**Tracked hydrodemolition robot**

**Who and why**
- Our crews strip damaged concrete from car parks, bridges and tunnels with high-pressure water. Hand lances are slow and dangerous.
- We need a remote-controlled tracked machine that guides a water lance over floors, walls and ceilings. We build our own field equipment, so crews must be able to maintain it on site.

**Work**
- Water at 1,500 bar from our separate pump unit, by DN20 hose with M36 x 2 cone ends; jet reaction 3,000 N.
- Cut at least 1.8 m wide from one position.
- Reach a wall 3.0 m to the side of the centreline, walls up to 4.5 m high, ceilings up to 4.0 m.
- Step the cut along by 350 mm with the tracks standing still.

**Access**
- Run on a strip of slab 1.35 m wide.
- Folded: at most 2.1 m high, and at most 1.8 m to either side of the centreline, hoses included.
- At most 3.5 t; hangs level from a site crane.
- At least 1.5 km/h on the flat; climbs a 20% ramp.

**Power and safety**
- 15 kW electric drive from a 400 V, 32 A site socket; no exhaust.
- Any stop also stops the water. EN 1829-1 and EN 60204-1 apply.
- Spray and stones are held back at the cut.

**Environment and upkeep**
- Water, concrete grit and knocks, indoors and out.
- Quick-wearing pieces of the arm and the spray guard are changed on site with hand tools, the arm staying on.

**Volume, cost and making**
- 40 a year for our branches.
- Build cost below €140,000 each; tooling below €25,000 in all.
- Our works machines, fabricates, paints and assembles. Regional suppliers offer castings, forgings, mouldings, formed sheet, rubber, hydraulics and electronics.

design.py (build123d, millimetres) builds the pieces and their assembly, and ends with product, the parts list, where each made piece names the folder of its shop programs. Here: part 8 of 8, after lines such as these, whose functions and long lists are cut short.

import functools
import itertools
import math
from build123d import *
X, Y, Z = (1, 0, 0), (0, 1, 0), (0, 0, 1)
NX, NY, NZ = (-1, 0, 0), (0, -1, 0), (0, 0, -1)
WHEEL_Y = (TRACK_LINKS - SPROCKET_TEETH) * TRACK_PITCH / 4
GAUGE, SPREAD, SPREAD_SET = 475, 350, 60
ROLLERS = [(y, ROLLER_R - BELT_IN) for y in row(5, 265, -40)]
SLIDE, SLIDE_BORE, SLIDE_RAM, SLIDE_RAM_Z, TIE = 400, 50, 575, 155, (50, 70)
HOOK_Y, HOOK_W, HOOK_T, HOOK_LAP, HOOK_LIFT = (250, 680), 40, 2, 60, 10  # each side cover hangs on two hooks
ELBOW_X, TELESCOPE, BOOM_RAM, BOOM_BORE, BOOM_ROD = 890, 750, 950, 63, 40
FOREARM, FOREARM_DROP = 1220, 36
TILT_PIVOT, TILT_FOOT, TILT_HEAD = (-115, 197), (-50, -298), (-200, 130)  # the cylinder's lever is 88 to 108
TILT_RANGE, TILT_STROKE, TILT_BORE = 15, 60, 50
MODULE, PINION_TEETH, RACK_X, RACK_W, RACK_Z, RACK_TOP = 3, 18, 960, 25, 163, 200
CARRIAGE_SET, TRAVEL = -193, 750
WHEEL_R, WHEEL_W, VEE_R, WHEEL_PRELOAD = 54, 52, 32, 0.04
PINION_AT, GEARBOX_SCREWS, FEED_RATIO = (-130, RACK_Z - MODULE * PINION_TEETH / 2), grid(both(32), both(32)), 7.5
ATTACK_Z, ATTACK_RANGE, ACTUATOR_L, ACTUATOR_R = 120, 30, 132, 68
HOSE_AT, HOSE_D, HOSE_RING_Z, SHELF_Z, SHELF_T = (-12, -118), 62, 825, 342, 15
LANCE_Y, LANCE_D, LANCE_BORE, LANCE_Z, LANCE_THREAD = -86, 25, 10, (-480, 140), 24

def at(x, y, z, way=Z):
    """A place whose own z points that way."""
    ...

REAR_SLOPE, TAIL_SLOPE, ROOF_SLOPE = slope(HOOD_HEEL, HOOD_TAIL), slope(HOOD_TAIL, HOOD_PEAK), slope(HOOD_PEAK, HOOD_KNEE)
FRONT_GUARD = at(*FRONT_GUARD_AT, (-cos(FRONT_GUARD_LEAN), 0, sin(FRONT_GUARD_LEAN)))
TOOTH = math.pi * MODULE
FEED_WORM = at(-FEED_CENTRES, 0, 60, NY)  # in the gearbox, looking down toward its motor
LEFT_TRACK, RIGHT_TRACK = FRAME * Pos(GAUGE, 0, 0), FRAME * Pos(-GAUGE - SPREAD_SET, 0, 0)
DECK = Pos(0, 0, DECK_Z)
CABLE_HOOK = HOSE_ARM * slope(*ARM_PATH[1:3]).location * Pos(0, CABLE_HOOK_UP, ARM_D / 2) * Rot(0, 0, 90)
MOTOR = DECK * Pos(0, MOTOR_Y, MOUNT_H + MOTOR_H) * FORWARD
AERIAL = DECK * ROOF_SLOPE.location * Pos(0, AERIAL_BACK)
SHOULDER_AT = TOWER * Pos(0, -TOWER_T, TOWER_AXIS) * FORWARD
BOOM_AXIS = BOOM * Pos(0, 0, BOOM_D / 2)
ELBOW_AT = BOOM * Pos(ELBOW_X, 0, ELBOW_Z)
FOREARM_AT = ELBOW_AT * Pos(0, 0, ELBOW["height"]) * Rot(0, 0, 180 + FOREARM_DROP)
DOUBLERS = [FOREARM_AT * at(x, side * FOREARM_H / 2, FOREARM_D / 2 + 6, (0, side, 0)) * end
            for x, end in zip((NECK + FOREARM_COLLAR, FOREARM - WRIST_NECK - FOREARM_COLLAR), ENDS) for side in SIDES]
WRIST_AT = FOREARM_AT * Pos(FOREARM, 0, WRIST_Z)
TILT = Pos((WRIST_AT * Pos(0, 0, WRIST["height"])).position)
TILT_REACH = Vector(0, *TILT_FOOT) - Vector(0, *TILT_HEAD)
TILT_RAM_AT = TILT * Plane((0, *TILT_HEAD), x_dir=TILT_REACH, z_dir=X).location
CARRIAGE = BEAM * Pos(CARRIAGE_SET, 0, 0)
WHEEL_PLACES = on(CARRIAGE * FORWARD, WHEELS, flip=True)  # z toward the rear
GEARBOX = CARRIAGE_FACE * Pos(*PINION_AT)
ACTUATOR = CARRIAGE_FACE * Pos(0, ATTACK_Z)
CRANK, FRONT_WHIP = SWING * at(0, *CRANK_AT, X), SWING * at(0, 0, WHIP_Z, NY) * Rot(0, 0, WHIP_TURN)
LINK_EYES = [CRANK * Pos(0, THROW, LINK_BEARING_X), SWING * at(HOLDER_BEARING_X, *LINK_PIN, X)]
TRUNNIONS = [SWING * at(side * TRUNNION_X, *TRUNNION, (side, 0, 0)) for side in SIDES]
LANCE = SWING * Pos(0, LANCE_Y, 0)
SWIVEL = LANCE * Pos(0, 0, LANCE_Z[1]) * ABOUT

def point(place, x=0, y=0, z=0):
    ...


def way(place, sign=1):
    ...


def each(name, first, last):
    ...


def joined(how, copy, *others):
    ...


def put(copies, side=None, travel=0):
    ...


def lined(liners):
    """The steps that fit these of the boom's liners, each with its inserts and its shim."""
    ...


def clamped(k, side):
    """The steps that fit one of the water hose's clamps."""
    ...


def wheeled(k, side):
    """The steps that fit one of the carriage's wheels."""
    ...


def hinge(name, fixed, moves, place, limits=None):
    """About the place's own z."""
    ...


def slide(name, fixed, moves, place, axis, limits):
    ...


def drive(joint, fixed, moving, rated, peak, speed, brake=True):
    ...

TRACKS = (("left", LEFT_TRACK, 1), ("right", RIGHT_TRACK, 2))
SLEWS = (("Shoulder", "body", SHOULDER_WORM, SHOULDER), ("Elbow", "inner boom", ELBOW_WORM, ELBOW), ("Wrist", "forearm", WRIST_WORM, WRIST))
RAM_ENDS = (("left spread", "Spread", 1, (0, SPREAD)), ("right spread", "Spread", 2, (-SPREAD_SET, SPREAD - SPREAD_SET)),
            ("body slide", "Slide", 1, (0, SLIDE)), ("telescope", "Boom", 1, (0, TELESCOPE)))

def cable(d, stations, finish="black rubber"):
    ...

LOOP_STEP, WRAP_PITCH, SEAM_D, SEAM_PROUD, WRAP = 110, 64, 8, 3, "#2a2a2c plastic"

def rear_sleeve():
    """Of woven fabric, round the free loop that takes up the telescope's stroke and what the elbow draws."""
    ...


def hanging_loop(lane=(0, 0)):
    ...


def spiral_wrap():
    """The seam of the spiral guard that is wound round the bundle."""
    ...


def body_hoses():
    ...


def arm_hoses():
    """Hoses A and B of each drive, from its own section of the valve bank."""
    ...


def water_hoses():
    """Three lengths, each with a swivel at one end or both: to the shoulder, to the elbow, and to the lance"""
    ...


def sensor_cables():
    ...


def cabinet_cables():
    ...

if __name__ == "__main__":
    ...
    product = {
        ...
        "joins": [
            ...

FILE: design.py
            *joined("weld", "Forearm rib-2", "Front guard bracket-1"), *joined("weld", "Front guard bracket-1", "Guard spigot-2"),
            *joined("weld", "Forearm collar-2", "Wrist plate-1", *each("Wrist rib", 1, 2)), *joined("weld", "Wrist plate-1", "Wrist rim-1", *each("Wrist rib", 1, 2)),
            *joined("press", "Guard spigot-2", "Hose guard-2"), *joined("weld", "Cross tube-1", "Tilt hub-1", *each("Tilt lever", 1, 2), *each("Tilt ear", 1, 2)),
            *joined("weld", "Tilt hub-1", *each("Tilt lever", 1, 2)), *joined("press", "Tilt ear-1", "Tilt bush-1"), *joined("press", "Tilt ear-2", "Tilt bush-2"),
            *joined("weld", "Beam rail-1", *each("Beam web", 1, 4), *each("Beam hanger", 1, 4), *each("Beam ram lug", 1, 2), *each("Beam end", 1, 2)),
            *joined("weld", "Beam rail-2", *each("Beam web", 1, 4), *each("Beam hanger", 1, 4), *each("Beam ram lug", 1, 2), *each("Beam end", 1, 2)),
            *joined("weld", "Beam web-1", "Rack pad-1"), *joined("weld", "Beam web-2", "Rack pad-1"), *joined("weld", "Beam hanger-1", "Rack pad-2"),
            *joined("weld", "Beam hanger-2", "Rack pad-2"), *joined("weld", "Beam ram lug-1", "Rack pad-3"), *joined("weld", "Beam ram lug-2", "Rack pad-3"),
            *joined("weld", "Beam hanger-3", "Rack pad-4"), *joined("weld", "Beam hanger-4", "Rack pad-4"), *joined("weld", "Beam web-3", "Rack pad-5"),
            *joined("weld", "Beam web-4", "Rack pad-5"), *joined("weld", "Beam end-2", "Beam foot-1", "Carriage stop-1"), *joined("weld", "Beam end-1", "Beam foot-2", "Carriage stop-2"),
            *[[f"Pin stop-{k}", lug, "weld"] for k, lug in enumerate(("Tilt lever-1", "Beam hanger-2", "Beam hanger-3", "Beam ram lug-1"), 1)],
            *[[f"Wheel bearing outer ring-{k + n}", f"Carriage wheel-{k}", "press"] for k in range(1, 5) for n in (0, 4)],
            *joined("weld", "Carriage plate-1", "Hose shelf-1", "Hose post-1", *each("Striker", 1, 2)), *joined("weld", "Hose post-1", "Hose saddle-1", "Clamp pad-1"),
            *joined("press", "Crank housing-1", "Crank bearing outer ring-1"), *joined("press", "Crank carrier-1", "Crank bearing inner ring-1", "Oscillator shaft-1"),
            *joined("snap", "Crank carrier-1", "Crank circlip-1"), *joined("press", "Crank cheek-1", "Trunnion bearing outer ring-1", *each("Cheek dowel", 1, 2)),
            *joined("press", "Trunnion cheek-1", "Trunnion bearing outer ring-2"), *joined("clamp", "Lance-1", "Holder cap-1"),
            *joined("press", "Link-1", *each("Link bearing outer ring", 1, 2)), *joined("weld", "Lance cover-1", *each("Lance cover side", 1, 2)),
            *joined("weld", "Shroud hoop-1", "Shroud end frame-1", *each("Hoop rib", 1, 2), "Shroud bracket-1"),
            *joined("weld", "Shroud hoop-2", "Shroud end frame-2", *each("Hoop rib", 3, 4), "Shroud bracket-2"),
            *joined("weld", "Hood top-1", *each("Hood hoop", 1, 2), "Hood handle-1"), *joined("weld", "Hood hoop-1", "Hood tail-1", "Hood rear-1"),
            *joined("weld", "Hood hoop-2", "Hood tail-1", "Hood rear-1"), *joined("glue", "Left cover-1", *each("Cover hook", 1, 2), "Latch sleeve-1"),
            *joined("glue", "Right cover-1", *each("Cover hook", 3, 4), "Latch sleeve-2"), *joined("weld", "Hose arm-1", "Arm head-1", "Cable hook-1"),
        ],
        "joints": [
            slide("left spread", "frame", "left track", LEFT_TRACK, X, [0, SPREAD]),
            slide("right spread", "frame", "right track", RIGHT_TRACK, NX, [-SPREAD_SET, SPREAD - SPREAD_SET]),
            *[hinge(f"{side} drive", f"{side} track", f"{side} sprocket", track * at(0, WHEEL_Y, 0, X)) for side, track, _ in TRACKS],
            *[hinge(f"{side} idler", f"{side} track", f"{side} idler", track * at(0, -WHEEL_Y, 0, X)) for side, track, _ in TRACKS],
            *[hinge(f"{side} roller {k}", f"{side} track", f"{side} roller {k}", track * at(0, y, z, X)) for side, track, _ in TRACKS for k, (y, z) in enumerate(ROLLERS, 1)],
            slide("body slide", "frame", "body", DECK, Y, [0, SLIDE]),
            hinge("pump", "body", "pump shaft", MOTOR),
            hinge("shoulder", "body", "boom", SHOULDER_AT, [-45, 225]),
            slide("telescope", "boom", "inner boom", BOOM_AXIS, X, [0, TELESCOPE]),
            hinge("elbow", "inner boom", "forearm", ELBOW_AT, [30 - FOREARM_DROP, 330 - FOREARM_DROP]),
            hinge("wrist", "forearm", "tilt frame", WRIST_AT, [-180, 180]),
            *[hinge(f"{name.lower()} worm", fixed, f"{name.lower()} worm", worm) for name, fixed, worm, _ in SLEWS],
            hinge("tilt", "tilt frame", "beam", TILT * at(0, *TILT_PIVOT, X), [-TILT_RANGE, TILT_RANGE]),
            hinge("tilt barrel", "beam", "tilt barrel", TILT_RAM_AT),
            slide("tilt rod", "tilt barrel", "tilt rod", TILT_RAM_AT, list(TILT_REACH.normalized()), [-TILT_STROKE / 2, TILT_STROKE / 2]),
            slide("carriage", "beam", "carriage", CARRIAGE, X, [-TRAVEL - CARRIAGE_SET, TRAVEL - CARRIAGE_SET]),
            *[hinge(f"carriage wheel {k}", "carriage", f"carriage wheel {k}", place) for k, place in enumerate(WHEEL_PLACES, 1)],
            hinge("pinion", "carriage", "pinion", GEARBOX),
            hinge("feed worm", "carriage", "feed worm", GEARBOX * FEED_WORM),
            hinge("attack angle", "carriage", "lance unit", ACTUATOR, [-ATTACK_RANGE, ATTACK_RANGE]),
            hinge("oscillation", "lance unit", "crank", CRANK),
            hinge("link", "crank", "link", LINK_EYES[0]),
            hinge("lance", "lance unit", "lance", TRUNNIONS[0]),
        ],
        "loops": [
            {"between": ["tilt rod", "tilt frame"], "at": point(TILT, 0, *TILT_FOOT), "axis": X},
            {"between": ["link", "lance"], "at": point(LINK_EYES[1]), "axis": X},
        ],
        "stops": [
            *[{"joint": joint, "at": end, "between": [f"{name} cylinder rod-{k}", f"{name} cylinder barrel-{k}"]} for joint, name, k, ends in RAM_ENDS for end in ends],
            {"joint": "carriage", "at": TRAVEL - CARRIAGE_SET, "between": ["Striker-1", "Buffer-1"]},
            {"joint": "carriage", "at": -TRAVEL - CARRIAGE_SET, "between": ["Striker-2", "Buffer-2"]},
        ],
        "bends": [[strip, "Lance-1"] for strip in each("Slot strip", 1, 2)],
        "couples": [
            *[{"follows": f"{side} idler", "drive": f"{side} drive", "between": [f"Idler-{k}", f"Sprocket-{k}"], "belt": f"Rubber track-{k}"} for side, _, k in TRACKS],
            *[{"follows": f"{side} roller {n}", "drive": f"{side} drive", "between": [f"Roller-{(k - 1) * len(ROLLERS) + n}", f"Sprocket-{k}"], "belt": f"Rubber track-{k}"}
              for side, _, k in TRACKS for n in range(1, len(ROLLERS) + 1)],
            *[{"follows": f"{name.lower()} worm", "drive": name.lower(), "ratio": sizes["ratio"], "between": [f"{name} worm-1", f"{name} ring-1"], "unit": True} for name, _, _, sizes in SLEWS],
            *[{"follows": f"carriage wheel {k}", "drive": "carriage", "between": [f"Carriage wheel-{k}", f"Beam rail-{1 + k % 2}"], "friction": True} for k in range(1, 5)],
            {"follows": "pinion", "drive": "carriage", "ratio": 360 / (PINION_TEETH * TOOTH), "between": ["Pinion-1", "Rack-1"]},
            {"follows": "feed worm", "drive": "pinion", "ratio": FEED_RATIO, "between": ["Feed worm-1", "Feed wheel-1"], "unit": True},
        ],

        "drives": [
            *[drive(f"{side} drive", f"Travel motor-{k}", f"Travel hub-{k}", 1600, 1800, 200) for side, _, k in TRACKS],
            *[drive(f"{side} spread", f"Spread cylinder barrel-{k}", f"Spread cylinder rod-{k}", 26500, 35300, 30) for side, _, k in TRACKS],
            drive("body slide", "Slide cylinder barrel-1", "Slide cylinder rod-1", 26500, 35300, 40),
            drive("pump", "Pump motor-1", "Pump motor rotor-1", 97, 220, 8820, brake=False),
            drive("shoulder", "Shoulder motor-1", "Shoulder motor shaft-1", 27600, 31000, 6),
            drive("telescope", "Boom cylinder barrel-1", "Boom cylinder rod-1", 33500, 37400, 50),  # a port relief holds its push to 120 bar, a quarter of what buckles it
            drive("elbow", "Elbow motor-1", "Elbow motor shaft-1", 12400, 14900, 9),
            drive("wrist", "Wrist motor-1", "Wrist motor shaft-1", 5500, 6600, 12),
            drive("tilt", "Tilt cylinder barrel-1", "Tilt cylinder rod-1", 2700, 3100, 5),  # upright; it pulls with 2330 at the weak end of its range
            drive("carriage", "Feed motor-1", "Feed motor shaft-1", 4000, 4500, 500),
            drive("attack angle", "Attack actuator-1", "Attack shaft-1", 1600, 1800, 60),
            drive("oscillation", "Oscillator motor-1", "Oscillator shaft-1", 40, 48, 2400, brake=False),
        ],
        "tools": [{"on": "Nozzle-1", "at": point(LANCE, z=LANCE_Z[0] - 22), "payload_kg": 306}],
        # 400 V 32 A, from the inlet through the main switch and the main breaker: contactor, soft starter and the 29 A pump motor; the 24 V supply, from L3 and N.
        # The phase relay lies in the contactor's coil circuit and closes only on a right-turning field; the main switch's second position swaps L1 and L3.
        # Earth passes no switch: it goes from the inlet to the earth terminals, and from there to the motor, the supply and the cabinet's stud, which bonds door and deck.
        # 24 V 25 A, fused on the relay board: controller 5 A, radio receiver and safety relay 2 A, cooler fan 7.5 A, valve rail 10 A.
        # Stop: each of the safety relay's two channels runs through a contact of the stop button and one of the receiver. Two of its contacts hold the board's
        # force-guided relays, either of which drops the contactor, the valve rail and the dump valve; their NC contacts and the contactor's bar the reset if one welds.
        # Its other two go by the apron's socket to the water pump's stop circuit, so a stop, a power cut or a torn cable dumps the water with no software between.
        # The receiver's link only starts that pump and sets its pressure. Free loops of hose are tied to the nearest link
        # Controller, by CAN: display, receiver, soft starter, level switch, and the module on each valve bank, which drives its coils (1.2 A each).
        # Body bank: both travel motors with brakes and pulse sensors; both spread cylinders and the slide cylinder with length sensors.
        # Arm bank, one section each: shoulder, elbow and wrist motors with encoders, boom and tilt cylinders with length sensors, feed motor with encoder
        # and home sensor, attack actuator and oscillator with angle sensors. Brakes and holding valves open with their motor's pressure.
        # From the spread, slide, arm and tilt sensors the controller works out the tipping moment, jet included. At 80 % of what the track width bears,
        # it stops each move that adds to it, and the water; a track closes only with the arm drawn in. It also keeps the arm off the tracks.
        # It stops feed, arm and tracks once a caught lance has swung 2 degrees off its set angle; by 10 degrees the nozzle has 1 kN, the lance 240 MPa and a trunnion 5 kN.
        "cables": [cable(HOSE_D, hanging_loop(), WRAP), spiral_wrap(), rear_sleeve(), *water_hoses(), *body_hoses(), *arm_hoses(), *sensor_cables(), *cabinet_cables()],
        "order": [
            {"group": "centre frame", "steps": [
                put(["Frame side-1"]), put([*each("Frame end", 1, 2)], NX, 100), put(["Frame side-2"], NX, 100), put([*each("Sleeve", 1, 4)], X, 700),
                put(["Frame tie-1"], Z, 150), put([*each("Lug", 1, 4)], Z, 300), put([*each("Lug", 5, 6)], Z, 150), put([*each("Slide rail", 1, 2)], Z, 60),
                *[put(each("Guide collar", k, k + 1), side, 50) for k, side in zip((1, 3, 5, 7), (X, NX, X, NX))],]},
            put(["@centre frame"]), put([*each("Slide pad", 1, 2)], Z, 50), put([*each("Pad screw", 1, 6)], Z, 35),
            *[put(each("Guide bush", k, k + 1), side, 50) for k, side in zip((1, 3, 5, 7), (X, NX, X, NX))],
            put([*each("Beam wiper", 1, 2)], X, 30), put([*each("Beam wiper", 3, 4)], NX, 30), put([*each("Wiper plate", 1, 2)], X, 30), put([*each("Wiper plate", 3, 4)], NX, 30),
            put([*each("Collar bolt", 1, 8)], X, 35), put([*each("Collar bolt", 9, 16)], NX, 35),
            put([*each("Frame grommet", 1, 2)], Y, 30), put(["Spread cylinder barrel-2", "Spread cylinder rod-2"], NX, 720), put(["Pin-3"], Y, 85),
            put(["Pin nut-3"], NY, 30),
            {"group": "right track unit", "steps": [
                {"group": "right track frame", "steps": [
                    put(["Track inner plate-2"]), put([*each("Track rib", 3, 4)], X, 60),
                    put(["Track bulkhead-2"], NX, 60), put([*each("Spread beam", 3, 4)], X, 60), put([*each("Beam cap", 3, 4)], X, 60),
                    put([*each("Shoe spigot", 3, 4)], X, 60), put([*each("Lug", 9, 10)], X, 60), put([*each("Idler guide", 7, 8)], NX, 60),
                    {"group": "right outer plate", "steps": [
                        put(["Track outer plate-2"]), put([*each("Idler guide", 5, 6)], X, 60),]},
                    put(["@right outer plate"], NX, 60), put(["Track top plate-2"], Z, 80),]},
                put(["@right track frame"]),
                {"group": "right idler yoke", "steps": [
                    {"group": "right yoke", "steps": [
                        put(["Yoke plate-2"]), put([*each("Yoke arm", 3, 4)], NY, 50),]},
                    put(["@right yoke"]), put(["Tensioner-2"], Y, 50), put(["Track bolt-10"], NY, 45), put(["Idler axle-2", "Idler-2"], NY, 250),
                    put(["Idler screw-3"], X, 50), put(["Idler screw-4"], NX, 50),]},
                put(["@right idler yoke"], NY, 650), put(["Track bolt-11"], Y, 45), put([*each("Roller axle", 6, 10), *each("Roller", 6, 10)], NZ, 150),
                put([*each("Track bolt", 12, 16)], NX, 45), put([*each("Inner track bolt", 6, 10)], X, 55), put(["Travel motor-2", "Travel hub-2"], NX, 320),
                put([*each("Drive screw", 9, 16)], X, 45), put(["Sprocket-2"], NX, 140), put([*each("Sprocket screw", 9, 16)], NX, 50),
                {"put": ["Rubber track-2"], "in_place": "wound"},]},
            put(["@right track unit"], NX, 800), put(["Pin-4"], Y, 85), put(["Pin nut-4"], NY, 30), put([*each("Beam shoe", 5, 6)], X, 145),
            put([*each("Beam shoe", 7, 8)], X, 125), put([*each("Shoe plate", 3, 4)], X, 110), put([*each("Track bolt", 17, 18)], X, 135),
            put([*each("Sleeve plug", 3, 4)], X, 25), put(["Spread cylinder barrel-1", "Spread cylinder rod-1"], X, 720), put(["Pin-1"], NY, 85), put(["Pin nut-1"], Y, 30),
            {"group": "left track unit", "steps": [
                {"group": "left track frame", "steps": [
                    put(["Track inner plate-1"]), put([*each("Track rib", 1, 2)], NX, 60),
                    put(["Track bulkhead-1"], X, 60), put([*each("Spread beam", 1, 2)], NX, 60), put([*each("Beam cap", 1, 2)], NX, 60),
                    put([*each("Shoe spigot", 1, 2)], NX, 60), put([*each("Lug", 7, 8)], NX, 60), put([*each("Idler guide", 1, 2)], X, 60),
                    {"group": "left outer plate", "steps": [
                        put(["Track outer plate-1"]), put([*each("Idler guide", 3, 4)], NX, 60),]},
                    put(["@left outer plate"], X, 60), put(["Track top plate-1"], Z, 80),]},
                put(["@left track frame"]),
                {"group": "left idler yoke", "steps": [
                    {"group": "left yoke", "steps": [
                        put(["Yoke plate-1"]), put([*each("Yoke arm", 1, 2)], NY, 50),]},
                    put(["@left yoke"]), put(["Tensioner-1"], Y, 50), put(["Track bolt-1"], NY, 45), put(["Idler axle-1", "Idler-1"], NY, 250),
                    put(["Idler screw-1"], X, 50), put(["Idler screw-2"], NX, 50),]},
                put(["@left idler yoke"], NY, 650), put(["Track bolt-2"], Y, 45), put([*each("Roller axle", 1, 5), *each("Roller", 1, 5)], NZ, 150),
                put([*each("Track bolt", 3, 7)], X, 45), put([*each("Inner track bolt", 1, 5)], NX, 55), put(["Travel motor-1", "Travel hub-1"], X, 320),
                put([*each("Drive screw", 1, 8)], NX, 45), put(["Sprocket-1"], X, 140), put([*each("Sprocket screw", 1, 8)], X, 50),
                {"put": ["Rubber track-1"], "in_place": "wound"},]},
            put(["@left track unit"], X, 800), {"put": ["Pin-2"], "path": [[0, -85, 0], [-160, 0, 0], [0, 0, 400]]}, put(["Pin nut-2"], Y, 30),
            put([*each("Beam shoe", 1, 2)], NX, 85), put([*each("Beam shoe", 3, 4)], NX, 65), put([*each("Shoe plate", 1, 2)], NX, 45),
            put([*each("Track bolt", 8, 9)], NX, 72), put([*each("Sleeve plug", 1, 2)], NX, 25),
            put(["Slide cylinder barrel-1", "Slide cylinder rod-1"], Z, 200), put(["Pin-5"], X, 85),
            put(["Pin nut-5"], NX, 30),
            {"group": "deck", "steps": [  # built upside down on the bench, and slid on to the rails from the rear
                {"group": "deck weldment", "steps": [
                    put(["Deck-1"]), put([*each("Deck guide", 1, 2)], NZ, 60), put([*each("Deck lug", 1, 2)], NZ, 60), put(["Apron-1"], NZ, 60), put(["Tow eye-1"], Y, 60),
                    put([*each("Latch post", 1, 2)], Z, 60), put(["Arm socket-1"], Z, 150),]},
                put(["@deck weldment"]), put(["Apron grommet-1"], Y, 25), *[step for k in (1, 2, 3) for step in clamped(k, NZ)],
                put(["Guide shim-1"], X, 20), put(["Guide liner-1"], X, 20), put([*each("Guide bolt", 1, 4)], NX, 65),
                put(["Guide shim-2"], NX, 20), put(["Guide liner-2"], NX, 20), put([*each("Guide bolt", 5, 8)], X, 65), put([*each("Keeper shim", 1, 2)], NZ, 30),
                *[{"group": f"keeper {k}", "steps": [put([f"Keeper-{k}"]), put([f"Keeper pad-{k}"], Z, 30), put(each("Pad screw", 3 * k + 4, 3 * k + 6), Z, 35)]} for k in (1, 2)],
                put(["@keeper 1"], NZ, 60), put(["@keeper 2"], NZ, 60), put([*each("Keeper bolt", 1, 10)], NZ, 50),
                put(["Mains inlet-1"], Y, 60), put(["Main switch-1", "Switch handle-1"], Y, 100), put(["Pump stop socket-1"], Y, 60), put([*each("Inlet screw", 1, 12)], Y, 26),
                put(["Inlet box-1"], NY, 80), put(["Power gland-3"], NX, 20), put([*each("Box screw", 1, 4)], Y, 40),]},
            put(["@deck"], Y, 1500), {"put": ["Pin-6"], "path": [[85, 0, 0], [0, 100, 0], [0, 0, -300]]},
            {"put": ["Pin nut-6"], "path": [[-30, 0, 0], [0, 100, 0], [0, 0, -300]]}, put([*each("Deck grommet", 1, 3)], Z, 35), put([*each("Lifting ring", 1, 2)], Z, 30),
            put([*each("Motor mount", 1, 4)], Z, 40), put(["Pump motor-1", "Pump motor rotor-1"], Z, 200),
            {"put": [*each("Motor foot bolt", 1, 2)], "path": [[0, 0, 36], [-300, 0, 0]]}, {"put": [*each("Motor foot bolt", 3, 4)], "path": [[0, 0, 36], [300, 0, 0]]},
            put(["Shaft coupling-1"], NY, 70), put(["Bell housing-1"], NY, 170), put([*each("Bell bolt", 1, 4)], NY, 300),
            {"put": ["Pin nut-7"], "path": [[0, 25, 0], [300, 0, 0]]}, {"put": ["Pin nut-8"], "path": [[0, 25, 0], [-300, 0, 0]]},
            {"put": ["Pin nut-9"], "path": [[0, 25, 0], [-300, 0, 0]]}, {"put": ["Pin nut-10"], "path": [[0, 25, 0], [300, 0, 0]]},
            put(["Pump-1", "Pump rotor-1"], NY, 70), {"put": ["Pump screw-1"], "path": [[0, -40, 0], [300, 0, 0]]},
            {"put": ["Pump screw-2"], "path": [[0, -40, 0], [-300, 0, 0]]}, put(["Body valve bank-1"], Z, 60), put([*each("Valve screw", 1, 4)], Z, 40),
            {"group": "oil tank", "steps": [
                {"group": "tank weldment", "steps": [
                    put(["Tank shell-1"]), put(["Tank baffle-1"], Z, 60), put(["Tank side-1"], NX, 60), put(["Tank end-1"], NY, 60), put(["Tank end-2"], Y, 60),
                    put(["Tank rim-1"], Z, 60), put(["Tank boss-1"], NZ, 30), put(["Tank boss-2"], X, 30),]},
                put(["@tank weldment"]), put(["Drain plug-1"], NZ, 30), put(["Sight glass-1"], X, 30), put(["Tank gasket-1"], Z, 30), put(["Tank lid-1"], Z, 60),
                put([*each("Lid bolt", 1, 12)], Z, 30),]},
            put(["@oil tank"], Z, 200), put([*each("Tank bolt", 1, 4)], Z, 30), put(["Return filter-1"], Z, 240), put(["Suction strainer-1"], Z, 410),
            put(["Breather-1"], Z, 100), put([*each("Filter bolt", 1, 6)], Z, 30), put(["Level switch-1"], Z, 280), put([*each("Bulkhead fitting", 1, 3)], Z, 50),
            {"group": "cabinet", "steps": [
                {"group": "cabinet weldment", "steps": [
                    put(["Cabinet body-1"]), put(["Cabinet end-1"], NY, 60), put(["Cabinet end-2"], Y, 60), put([*each("Cabinet foot", 1, 2)], NZ, 30),]},
                put(["@cabinet weldment"]), put([*each("Door spacer", 1, 6)], NX, 20), put(["Cabinet drain-1"], NZ, 20), put(["Safety relay-1", "Phase relay-1"], NX, 240),
                put(["Main breaker-1", "Main contactor-1", "Soft starter-1", "Power supply-1", "Controller-1", "Radio receiver-1", "Earth terminals-1"], NX, 240),
                put([*each("Device screw", 1, 18)], NX, 240), put(["Earth washer-1"], NX, 240), put(["Earth lug-1"], NX, 240), put(["Earth screw-1"], NX, 240),
                put(["Earth washer-2"], X, 20), put(["Earth lug-2"], X, 20), put(["Earth nut-1"], X, 20), put([*each("Standoff", 1, 6)], NX, 240),
                put(["Relay board-1"], NX, 220), put([*each("Board screw", 1, 6)], NX, 240), put(["Power gland-1"], NY, 20), put(["Power gland-2"], Y, 20),
                put([*each("Signal gland", 1, 5)], NY, 20), put([*each("Signal gland", 6, 10)], Y, 20),]},
            put(["@cabinet"], Z, 200), put([*each("Cabinet bolt", 1, 4)], Z, 50), put(["Earth washer-3"], Z, 20), put(["Earth lug-3"], Z, 20), put(["Earth screw-2"], Z, 26),
            {"group": "door", "steps": [
                put(["Cabinet door-1"]), put(["Door gasket-1"], X, 40), put(["Earth screw-3"], NX, 26),
                put(["Earth washer-4"], X, 20), put(["Earth lug-4"], X, 20), put(["Earth nut-2"], X, 20),]},
            {"put": ["@door"], "path": [[-26, 0, 0], [0, 0, 480]]}, put([*each("Door screw", 1, 6)], NX, 30),
            {"group": "tower", "steps": [
                put(["Tower base-1"]), put(["Tower wall-1"], Z, 60), put([*each("Tower gusset", 1, 2)], Y, 450), put(["Tower band-1"], NY, 200),
                put([*each("Panel tab", 1, 8)], NY, 40), put(["Lifting eye-1"], X, 60), put(["Lifting eye-2"], NX, 60),]},
            put(["@tower"], Z, 200), {"put": [*each("Flange bolt", 1, 2)], "path": [[0, 0, 50], [0, -200, 0]]}, put([*each("Flange bolt", 3, 8)], Z, 1200),
            put([*each("Deck grommet", 4, 5)], Y, 35), put([*each("Dowel", 1, 2)], NY, 50),
            put(["Shoulder gear case-1", "Shoulder ring-1", "Shoulder worm-1", "Shoulder brake-1", "Shoulder motor-1", "Shoulder motor shaft-1", "Shoulder encoder-1"], NY, 200),
            put([*each("Slew bolt", 1, 18)], Y, 55), put(["Arm valve bank-1"], Y, 450), put([*each("Valve screw", 5, 8)], Y, 450),
            put([*each("Port swivel", 1, 14)], Y, 30), put(["Tower arch-1"], NY, 60),
            put([*each("Dark cover bolt", 5, 8)], NY, 22), {"put": ["Tower skirt-1"], "path": [[0, 60, 0], [0, 0, 1200]]}, put([*each("Panel screw", 1, 2)], X, 20),
            put([*each("Panel screw", 3, 4)], NX, 20), put([*each("Cowl screw", 1, 4)], Y, 26), {"put": ["Tower cowl-1"], "path": [[0, 60, 0], [0, 0, 800]]},
            put([*each("Cowl washer", 1, 4)], Y, 20), put([*each("Cowl screw", 5, 8)], Y, 26),
            put(["Band cover-1"], X, 20), put([*each("Panel screw", 5, 6)], X, 20), put(["Band cover-2"], NX, 20), put([*each("Panel screw", 7, 8)], NX, 20),
            {"group": "saddle", "steps": [
                put(["Saddle-1"]), put(["Ring guard-1"], Z, 60), put(["Ring guard-2"], NZ, 60), put([*each("Clamp seat", 1, 4)], NY, 60), put([*each("Dowel", 3, 4)], Y, 50),]},
            put(["@saddle"], NY, 60), put([*each("Ring screw", 1, 20)], NY, 55), put(["Tower panel-1"], X, 900), put([*each("Dark cover bolt", 1, 4)], NY, 22),
            {"group": "boom", "steps": [  # built lying on its back, with the face off
                {"group": "outer boom", "steps": [
                    put(["Boom back-1"]), put([*each("Boom wall", 1, 2)], NY, 160), put([*each("Liner stop", 1, 2)], NY, 130),
                    put([*each("Rear guard lug", 1, 2)], Y, 60), put(["Guard spigot-1"], (0.7071, 0.7071, 0), 100),]},
                put(["@outer boom"]), put(["Boom grommet-1"], Y, 25), put([*each("Dowel", 5, 10)], NY, 50), *lined((3, 4, 1, 2)),
                *clamped(4, Y), put(["Water swivel-1"], Y, 30), put([*each("Water swivel screw", 1, 2)], Y, 55),
                {"group": "telescope", "steps": [
                    {"group": "inner boom", "steps": [
                        put(["Inner boom back-1"]), put(["Pin boss-2"], NY, 30), put(["Inner boom flange-1"], NZ, 40), put(["Inner boom flange-2"], Z, 40),
                        {"group": "front web", "steps": [put(["Inner boom-1"]), put(["Pin boss-1"], Y, 30)]}, put(["@front web"], NY, 40),
                        put(["Elbow collar-1"], X, 60), put(["Elbow plate-1"], X, 60), put([*each("Elbow rib", 1, 2)], NY, 100), put(["Swivel bracket-1"], Y, 40),]},
                    put(["@inner boom"]), put([*each("Dowel", 11, 12)], NY, 50), put(["Water swivel-2"], NY, 30), put([*each("Water swivel screw", 3, 4)], NY, 55),]},
                put(["@telescope"], NY, 200),
                {"group": "boom cylinder", "steps": [
                    put(["Boom end-1"]), put([*each("Lug", 11, 12)], X, 60), put(["Boom cylinder barrel-1", "Boom cylinder rod-1"], X, 100), put(["Pin-7"], NY, 85),
                    put(["Pin nut-11"], Y, 30),]},
                put(["@boom cylinder"], NX, 1100), put([*each("Boom end bolt", 1, 4)], NX, 55), put(["Boom pin-1"], NY, 130), put(["Pin circlip-1"], Y, 30),
                {"group": "boom face", "steps": [put(["Boom face-1"]), *lined((5, 6))]},
                put(["@boom face"], NY, 60), put([*each("Boom bolt", 1, 12)], NY, 45),
                *[put([f"{name}-{k + n}"], side, 200) for name, k in (("Mouth plate", 1), ("Boom wiper", 1), ("Mouth plate", 3)) for n, side in enumerate((Z, NZ))],
                put([*each("Mouth screw", 1, 4)], X, 40),]},
            put(["@boom"], NY, 300),
            *[step for k in range(1, 5) for step in (put([f"Boom clamp-{k}"], NY, 150), put(each("Clamp bolt", 3 * k - 2, 3 * k), NY, 100))],
            put(["Hose guard-1"], (0.7071, 0.7071, 0), 80),
            put(["Elbow gear case-1", "Elbow ring-1", "Elbow worm-1", "Elbow motor-1", "Elbow motor shaft-1", "Elbow encoder-1"], NY, 200),
            put([*each("Elbow bolt", 1, 12)], Y, 55),
            {"group": "forearm", "steps": [
                {"group": "forearm weldment", "steps": [
                    put(["Forearm tube-1"]), put(["Forearm collar-1"], (0.809, 0, 0.5878), 60), put(["Forearm collar-2"], (-0.809, 0, -0.5878), 60),
                    put(["Forearm head-1"], (0.809, 0, 0.5878), 60), put([*each("Forearm rib", 1, 2)], NY, 150), put(["Forearm rim-1"], NY, 150),
                    put(["Front guard bracket-1"], NY, 150), put(["Guard spigot-2"], way(FOREARM_AT * FRONT_GUARD), 120), put(["Wrist plate-1"], (-0.809, 0, -0.5878), 60),
                    put(["Wrist rim-1"], Y, 60), put([*each("Wrist rib", 1, 2)], NY, 100), *[put([f"Forearm doubler-{k}"], way(p), 30) for k, p in enumerate(DOUBLERS, 1)],]},
                put(["@forearm weldment"]), put([*each("Dowel", 13, 14)], Y, 50), put([*each("Dowel", 15, 16)], NY, 50),
                put(["Wrist gear case-1", "Wrist ring-1", "Wrist worm-1", "Wrist motor-1", "Wrist motor shaft-1", "Wrist encoder-1"], NY, 200),
                put([*each("Slew bolt", 19, 28)], Y, 55),
                {"group": "junction", "steps": [
                    put(["Junction plate-1"]), put(["Junction grommet-1"], Y, 20), put([*each("Sensor coupler", 1, 6)], Y, 35),
                    *[put([fitting], Y, 45) for fitting in each("Swivel fitting", 1, 10)],]},
                put([*each("Junction spacer", 1, 4)], Y, 30), put(["@junction"], Y, 60), put([*each("Junction screw", 1, 4)], Y, 100),]},
            put(["@forearm"], NY, 200), put([*each("Ring screw", 21, 38)], NY, 55), put(["Hose guard-2"], way(FOREARM_AT * FRONT_GUARD), 110),
            {"group": "tilt frame", "steps": [
                put(["Cross tube-1"]), put(["Tilt hub-1"], Y, 60), put([*each("Tilt lever", 1, 2)], NZ, 60), put(["Tilt ear-1"], NX, 80), put(["Tilt ear-2"], X, 80),
                put(["Pin stop-1"], X, 30), put([*each("Dowel", 17, 18)], Y, 50), put(["Hub grommet-1"], Y, 30), put([*each("Tilt bush", 1, 2)], X, 40),
                put([*each("Grease nipple", 1, 2)], Z, 20),]},
            put(["@tilt frame"], NY, 200), put([*each("Slew bolt", 29, 36)], NY, 55),
            put(["Tilt cylinder barrel-1", "Tilt cylinder rod-1"], NY, 150), put(["Pin-8"], X, 85), put(["Pin nut-12"], NX, 30), put([*each("Port swivel", 15, 16)], X, 30),
            {"group": "feed beam", "steps": [
                put([*each("Beam rail", 1, 2)]), put([*each("Beam web", 1, 4)], Y, 80), put([*each("Beam hanger", 1, 4)], Y, 80),
                put([*each("Beam ram lug", 1, 2)], Y, 80), put([*each("Rack pad", 1, 5)], NY, 80), put(["Beam end-1"], NX, 60), put(["Beam end-2"], X, 60),
                put([*each("Beam foot", 1, 2)], NZ, 60), put([*each("Carriage stop", 1, 2)], NY, 60), put(["Pin stop-2"], NX, 30), put([*each("Pin stop", 3, 4)], X, 30),]},
            put(["@feed beam"], NY, 250), put(["Tilt pin-1"], NX, 85), put(["Pin nut-13"], X, 30), put(["Tilt pin-2"], X, 85), put(["Pin nut-14"], NX, 30), put(["Pin-9"], X, 85),
            put(["Pin nut-15"], NX, 30), put(["Rack-1"], NY, 60), put(["Home sensor-1"], NY, 30), put([*each("Sensor screw", 1, 2)], NY, 20),
            put([*each("Rack stop screw", 1, 5)], NY, 45), put([*each("Rack screw", 1, 10)], NY, 45), put(["Buffer-1"], NX, 25), put(["Buffer-2"], X, 25),
            *[{"group": f"carriage wheel {k}", "steps": [
                put([f"Carriage wheel-{k}"]), put([f"Wheel bearing inner ring-{k}", f"Wheel bearing outer ring-{k}"], Y, 50), put([f"Distance ring-{k}"], NY, 40),
                put([f"Wheel bearing inner ring-{k + 4}", f"Wheel bearing outer ring-{k + 4}"], NY, 50), put([f"Wheel spacer-{k}"], NY, 40),]} for k in range(1, 5)],
            {"group": "carriage", "steps": [
                {"group": "carriage plate", "steps": [
                    put(["Carriage plate-1"]), put(["Hose shelf-1"], NY, 60), put(["Hose post-1"], Y, 60), put(["Hose saddle-1"], Z, 320),
                    put(["Clamp pad-1"], Y, 30), put(["Striker-1"], X, 30), put(["Striker-2"], NX, 30),]},
                put(["@carriage plate"]), put(["Shelf grommet-1"], Z, 25), *clamped(5, Y), *wheeled(2, Y), *wheeled(4, Y),
                {"group": "feed drive", "steps": [
                    put(["Feed gearbox-1", "Feed wheel-1", "Feed worm-1", "Feed motor-1", "Feed motor shaft-1", "Feed brake-1", "Feed encoder-1"]), put(["Pinion-1"], Y, 60),
                    put(["Set screw-1"], Z, 20),]},
                put(["@feed drive"], NY, 100), put([*each("Gearbox screw", 1, 4)], Y, 35), put(["Attack actuator-1", "Attack shaft-1"], NY, 80),
                put([*each("Actuator screw", 1, 4)], Y, 35), put(["Hose cap-1"], NY, 60), put([*each("Hose clamp bolt", 1, 2)], NY, 40),
                put([*each("Bulkhead fitting", 4, 7)], Z, 50), put(["Accumulator-1"], NZ, 30),]},
            {"put": ["@carriage"], "path": [[0, 0, VEE_R - WHEEL_R], [0, -200, 0]]}, *wheeled(1, Z), *wheeled(3, Z), put([*each("Wheel adjuster", 1, 2)], NZ, 35),
            {"group": "lance unit", "steps": [
                put(["Swing plate-1"]), put(["Swing grommet-1"], Y, 25), put(["Whip ring-1"], NY, 30),
                {"group": "oscillator", "steps": [
                    put(["Crank cheek-1"]), put([*each("Cheek dowel", 1, 2)], Y, 25),
                    {"group": "crank", "steps": [
                        put(["Crank carrier-1"]),
                        {"group": "crank bearing", "steps": [
                            put(["Crank housing-1"]), put(["Crank bearing inner ring-1", "Crank bearing outer ring-1"], NX, 50),]},
                        put(["@crank bearing"], X, 70), put(["Crank circlip-1"], X, 50), put(["Crank disc-1"], NX, 30), put([*each("Disc screw", 1, 2)], NX, 35),]},
                    put(["@crank"], NX, 60), put(["Oscillator motor-1", "Oscillator shaft-1"], X, 70), put([*each("Oscillator screw", 1, 2)], X, 50),]},
                put(["@oscillator"], NY, 60), put(["Trunnion cheek-1"], NY, 60), put([*each("Cheek screw", 1, 5)], Y, 35),]},
            put(["@lance unit"], NY, 100), put([*each("Flange screw", 1, 4)], NY, 35), put(["Trunnion bearing inner ring-1", "Trunnion bearing outer ring-1"], X, 40),
            put(["Trunnion bearing inner ring-2", "Trunnion bearing outer ring-2"], NX, 40),
            {"group": "lance holder", "steps": [
                put(["Lance holder-1"]), put(["Lance-1"], NY, 60), put(["Holder cap-1"], NY, 40), put([*each("Cap screw", 1, 6)], NY, 35),]},
            put(["@lance holder"], NZ, 330), put(["Trunnion-1"], X, 50), put(["Trunnion-2"], NX, 50), put(["Trunnion screw-1"], X, 70), put(["Trunnion screw-2"], NX, 70),
            {"group": "link", "steps": [
                put(["Link-1"]), put(["Link bearing inner ring-1", "Link bearing outer ring-1"], NX, 30),
                put(["Link bearing inner ring-2", "Link bearing outer ring-2"], X, 30), put(["Crank pin-1"], X, 30), put(["Holder pin-1"], X, 30),]},
            put(["@link"], NX, 60), put([*each("Link screw", 1, 2)], NX, 40), put(["Nozzle-1"], NZ, 30), put(["Nozzle nut-1"], NZ, 45), put(["Lance swivel-1"], Z, 40),
            {"group": "lance cover", "steps": [
                {"group": "cover weldment", "steps": [
                    put(["Lance cover-1"]), put(["Lance cover side-1"], NX, 40), put(["Lance cover side-2"], X, 40),]},
                put(["@cover weldment"]), put(["Cover ring-1"], NY, 30), put(["Lock nut M10-1"], Y, 25),]},
            put(["@lance cover"], NY, 300), put([*each("Cowl screw", 9, 10)], X, 26), put([*each("Cowl screw", 11, 12)], NX, 26),
            {"group": "shroud", "steps": [
                put([*each("Shroud wall", 1, 2)]),
                {"group": "left shroud end", "steps": [
                    put(["Shroud hoop-1"]), put(["Shroud end frame-1"], X, 40), put(["Hoop rib-1"], NY, 40), put(["Hoop rib-2"], Y, 40), put(["Shroud bracket-1"], Z, 40),]},
                put(["@left shroud end"], X, 200),
                {"group": "right shroud end", "steps": [
                    put(["Shroud hoop-2"]), put(["Shroud end frame-2"], NX, 40), put(["Hoop rib-3"], Y, 40), put(["Hoop rib-4"], NY, 40), put(["Shroud bracket-2"], Z, 40),]},
                put(["@right shroud end"], NX, 200), put([*each("Hoop bolt", 1, 6)], (0, -0.9703, 0.2419), 35),
                put([*each("Hoop bolt", 7, 8), *each("Hoop bolt", 15, 16)], Z, 35), put([*each("Hoop bolt", 9, 14)], (0, 0.9703, 0.2419), 35),
                put([*each("Hoop nut", 1, 6)], (0, 0.9703, -0.2419), 20), put([*each("Hoop nut", 7, 8), *each("Hoop nut", 15, 16)], NZ, 20),
                put([*each("Hoop nut", 9, 14)], (0, -0.9703, -0.2419), 20), put(["Shroud end cover-1"], X, 40), put(["Shroud end cover-2"], NX, 40),
                put([*each("End cover screw", 1, 5)], X, 26), put([*each("End cover screw", 6, 10)], NX, 26), put([*each("Slot strip", 1, 2)], Z, 60),
                put([*each("Clamp bar", 1, 2)], Z, 100), put([*each("Strip screw", 1, 20)], NZ, 40), put([*each("Strip nut", 1, 20)], Z, 25),
                put(["Front skirt-1"], NY, 60), put(["Rear flap-1"], Y, 60),
                put(["Clamp bar-3"], (0, -0.9703, 0.2419), 40), put(["Clamp bar-4"], (0, 0.9703, 0.2419), 40),
                put([*each("Skirt screw", 1, 10)], (0, -0.9703, 0.2419), 30), put([*each("Skirt screw", 11, 20)], (0, 0.9703, 0.2419), 30), put(["Left skirt-1"], X, 200),
                put(["Right skirt-1"], NX, 200), put(["End bar-1"], X, 40), put(["End bar-2"], NX, 40), put([*each("Skirt screw", 21, 24)], X, 30),
                put([*each("Skirt screw", 25, 28)], NX, 30), put([*each("Skirt splice", 1, 2)], NZ, 40), put([*each("Splice screw", 1, 10)], NZ, 40),
                put([*each("Splice washer", 1, 10)], Z, 30), put([*each("Splice nut", 1, 10)], Z, 30),]},
            put(["@shroud"], NZ, 330), put([*each("Foot bolt", 1, 4)], Z, 40),
            {"group": "hood", "steps": [
                {"group": "hood weldment", "steps": [
                    put(["Hood top-1"]), put(["Hood hoop-1"], NX, 40), put(["Hood hoop-2"], X, 40), put(["Hood rear-1"], way(REAR_SLOPE.location), 100),
                    put(["Hood tail-1"], way(TAIL_SLOPE.location), 100), put(["Hood handle-1"], NY, 40),]},
                put(["@hood weldment"]), put(["Louvre panel-1"], way(REAR_SLOPE.location), 30), put([*each("Cowl screw", 19, 26)], way(REAR_SLOPE.location), 26),
                {"put": each("Panel nut", 11, 18), "path": [[0, -17.5, 9.6], [0, -700, -600]]}, put(["Oil cooler-1"], (0, -0.8762, 0.4819), 200), put([*each("Cover bolt", 1, 4)], (0, 0.8762, -0.4819), 26),
                put(["Display-1"], (0, 0.6278, 0.7783), 70), put([*each("Display screw", 1, 4)], (0, 0.6278, 0.7783), 40),
                put([*each("Panel nut", 1, 4)], (0, -0.6278, -0.7783), 20),
                put(["Stop button-1"], (0, 0.6278, 0.7783), 30), put(["Stop contacts-1"], (0, -0.6278, -0.7783), 30), put(["Aerial-1"], (0, -0.1174, 0.9931), 30),
                put(["Thin nut-1"], (0, 0.1174, -0.9931), 30), put(["Hood front panel-1"], NY, 100), put([*each("Cowl screw", 13, 18)], NY, 26),
                put([*each("Panel nut", 5, 10)], Y, 20), put([*each("Cowl screw", 27, 30)], way(AERIAL), 26), put([*each("Panel nut", 19, 22)], way(AERIAL, -1), 20),
                put([*each("Panel screw", 9, 10)], X, 20), put([*each("Panel screw", 11, 12)], NX, 20),]},
            put(["@hood"], Z, 800), *[{"put": [f"Cover bolt-{k}"], "path": [[0, 0, 26], [x, 0, 0], [0, 0, 1200]]} for k, x in ((5, -150), (7, 150))],
            {"put": ["Cover bolt-6", "Cover bolt-8"], "path": [[0, 0, 26], [0, 400, 0]]},
            {"group": "left cover", "steps": [
                put(["Left cover-1"]), put([*each("Cover hook", 1, 2)], NZ, 30), put(["Latch sleeve-1"], NX, 30),]},
            {"put": ["@left cover"], "path": [[0, 0, HOOK_LIFT], [350, 0, 0]]},
            {"group": "right cover", "steps": [
                put(["Right cover-1"]), put([*each("Cover hook", 3, 4)], NZ, 30), put(["Latch sleeve-2"], X, 30),]},
            {"put": ["@right cover"], "path": [[0, 0, HOOK_LIFT], [-350, 0, 0]]}, put(["Cover latch-1"], X, 50), put(["Cover latch-2"], NX, 50),
            {"group": "hose arm", "steps": [
                put(["Hose arm-1"]), put(["Arm head-1"], Y, 40), put(["Cable hook-1"], way(CABLE_HOOK), 30),]},
            put(["@hose arm"], Z, 200), put(["Arm bolt-1"], X, 75), put(["Lock nut M10-2"], NX, 25), put(["Water coupling-1"], Y, 60),
            put([*each("Filter bolt", 7, 8)], Y, 30), put(["Whip ring-2"], NY, 30), put(["Thin nut-2"], Y, 25),
        ],
        "show": [
            {"move": {"attack angle": 20, "tilt": 0}, "seconds": 0.4},
            {"move": {"carriage": 800, "oscillation": 720, "tilt": 0}, "seconds": 1.1},
            {"move": {"left drive": -24, "right drive": -24, "tilt": 0}, "seconds": 0.4},
            {"move": {"left spread": SPREAD, "right spread": SPREAD - SPREAD_SET, "tilt": 0}, "seconds": 0.6},
            {"move": {"shoulder": 50, "wrist": -50, "tilt": 0}, "seconds": 0.8},
            {"move": {"telescope": 700, "tilt": 0}, "seconds": 0.7},
            {"move": {"elbow": 90, "tilt": 0}, "seconds": 0.9},
            {"move": {"body slide": 300, "tilt": 5}, "seconds": 0.5},
            {"move": {"carriage": -450, "oscillation": 1440, "tilt": 5}, "seconds": 1.1},
        ],
        "spec": {"grams": 2740000, "volts": 400, "watts": 15000,
                 "loads": [{"on": "Nozzle nut-1", "newtons": 3000, "way": Z, "at": point(LANCE, z=LANCE_Z[0])}, {"in": "Lance-1", "bar": 1500}],
                 "flows": [{"of": "water", "bar": 1500, "in": point(SWIVEL, -30, 0, 26), "out": point(LANCE, z=LANCE_Z[0] - 19), "bore": 3}]},
    }
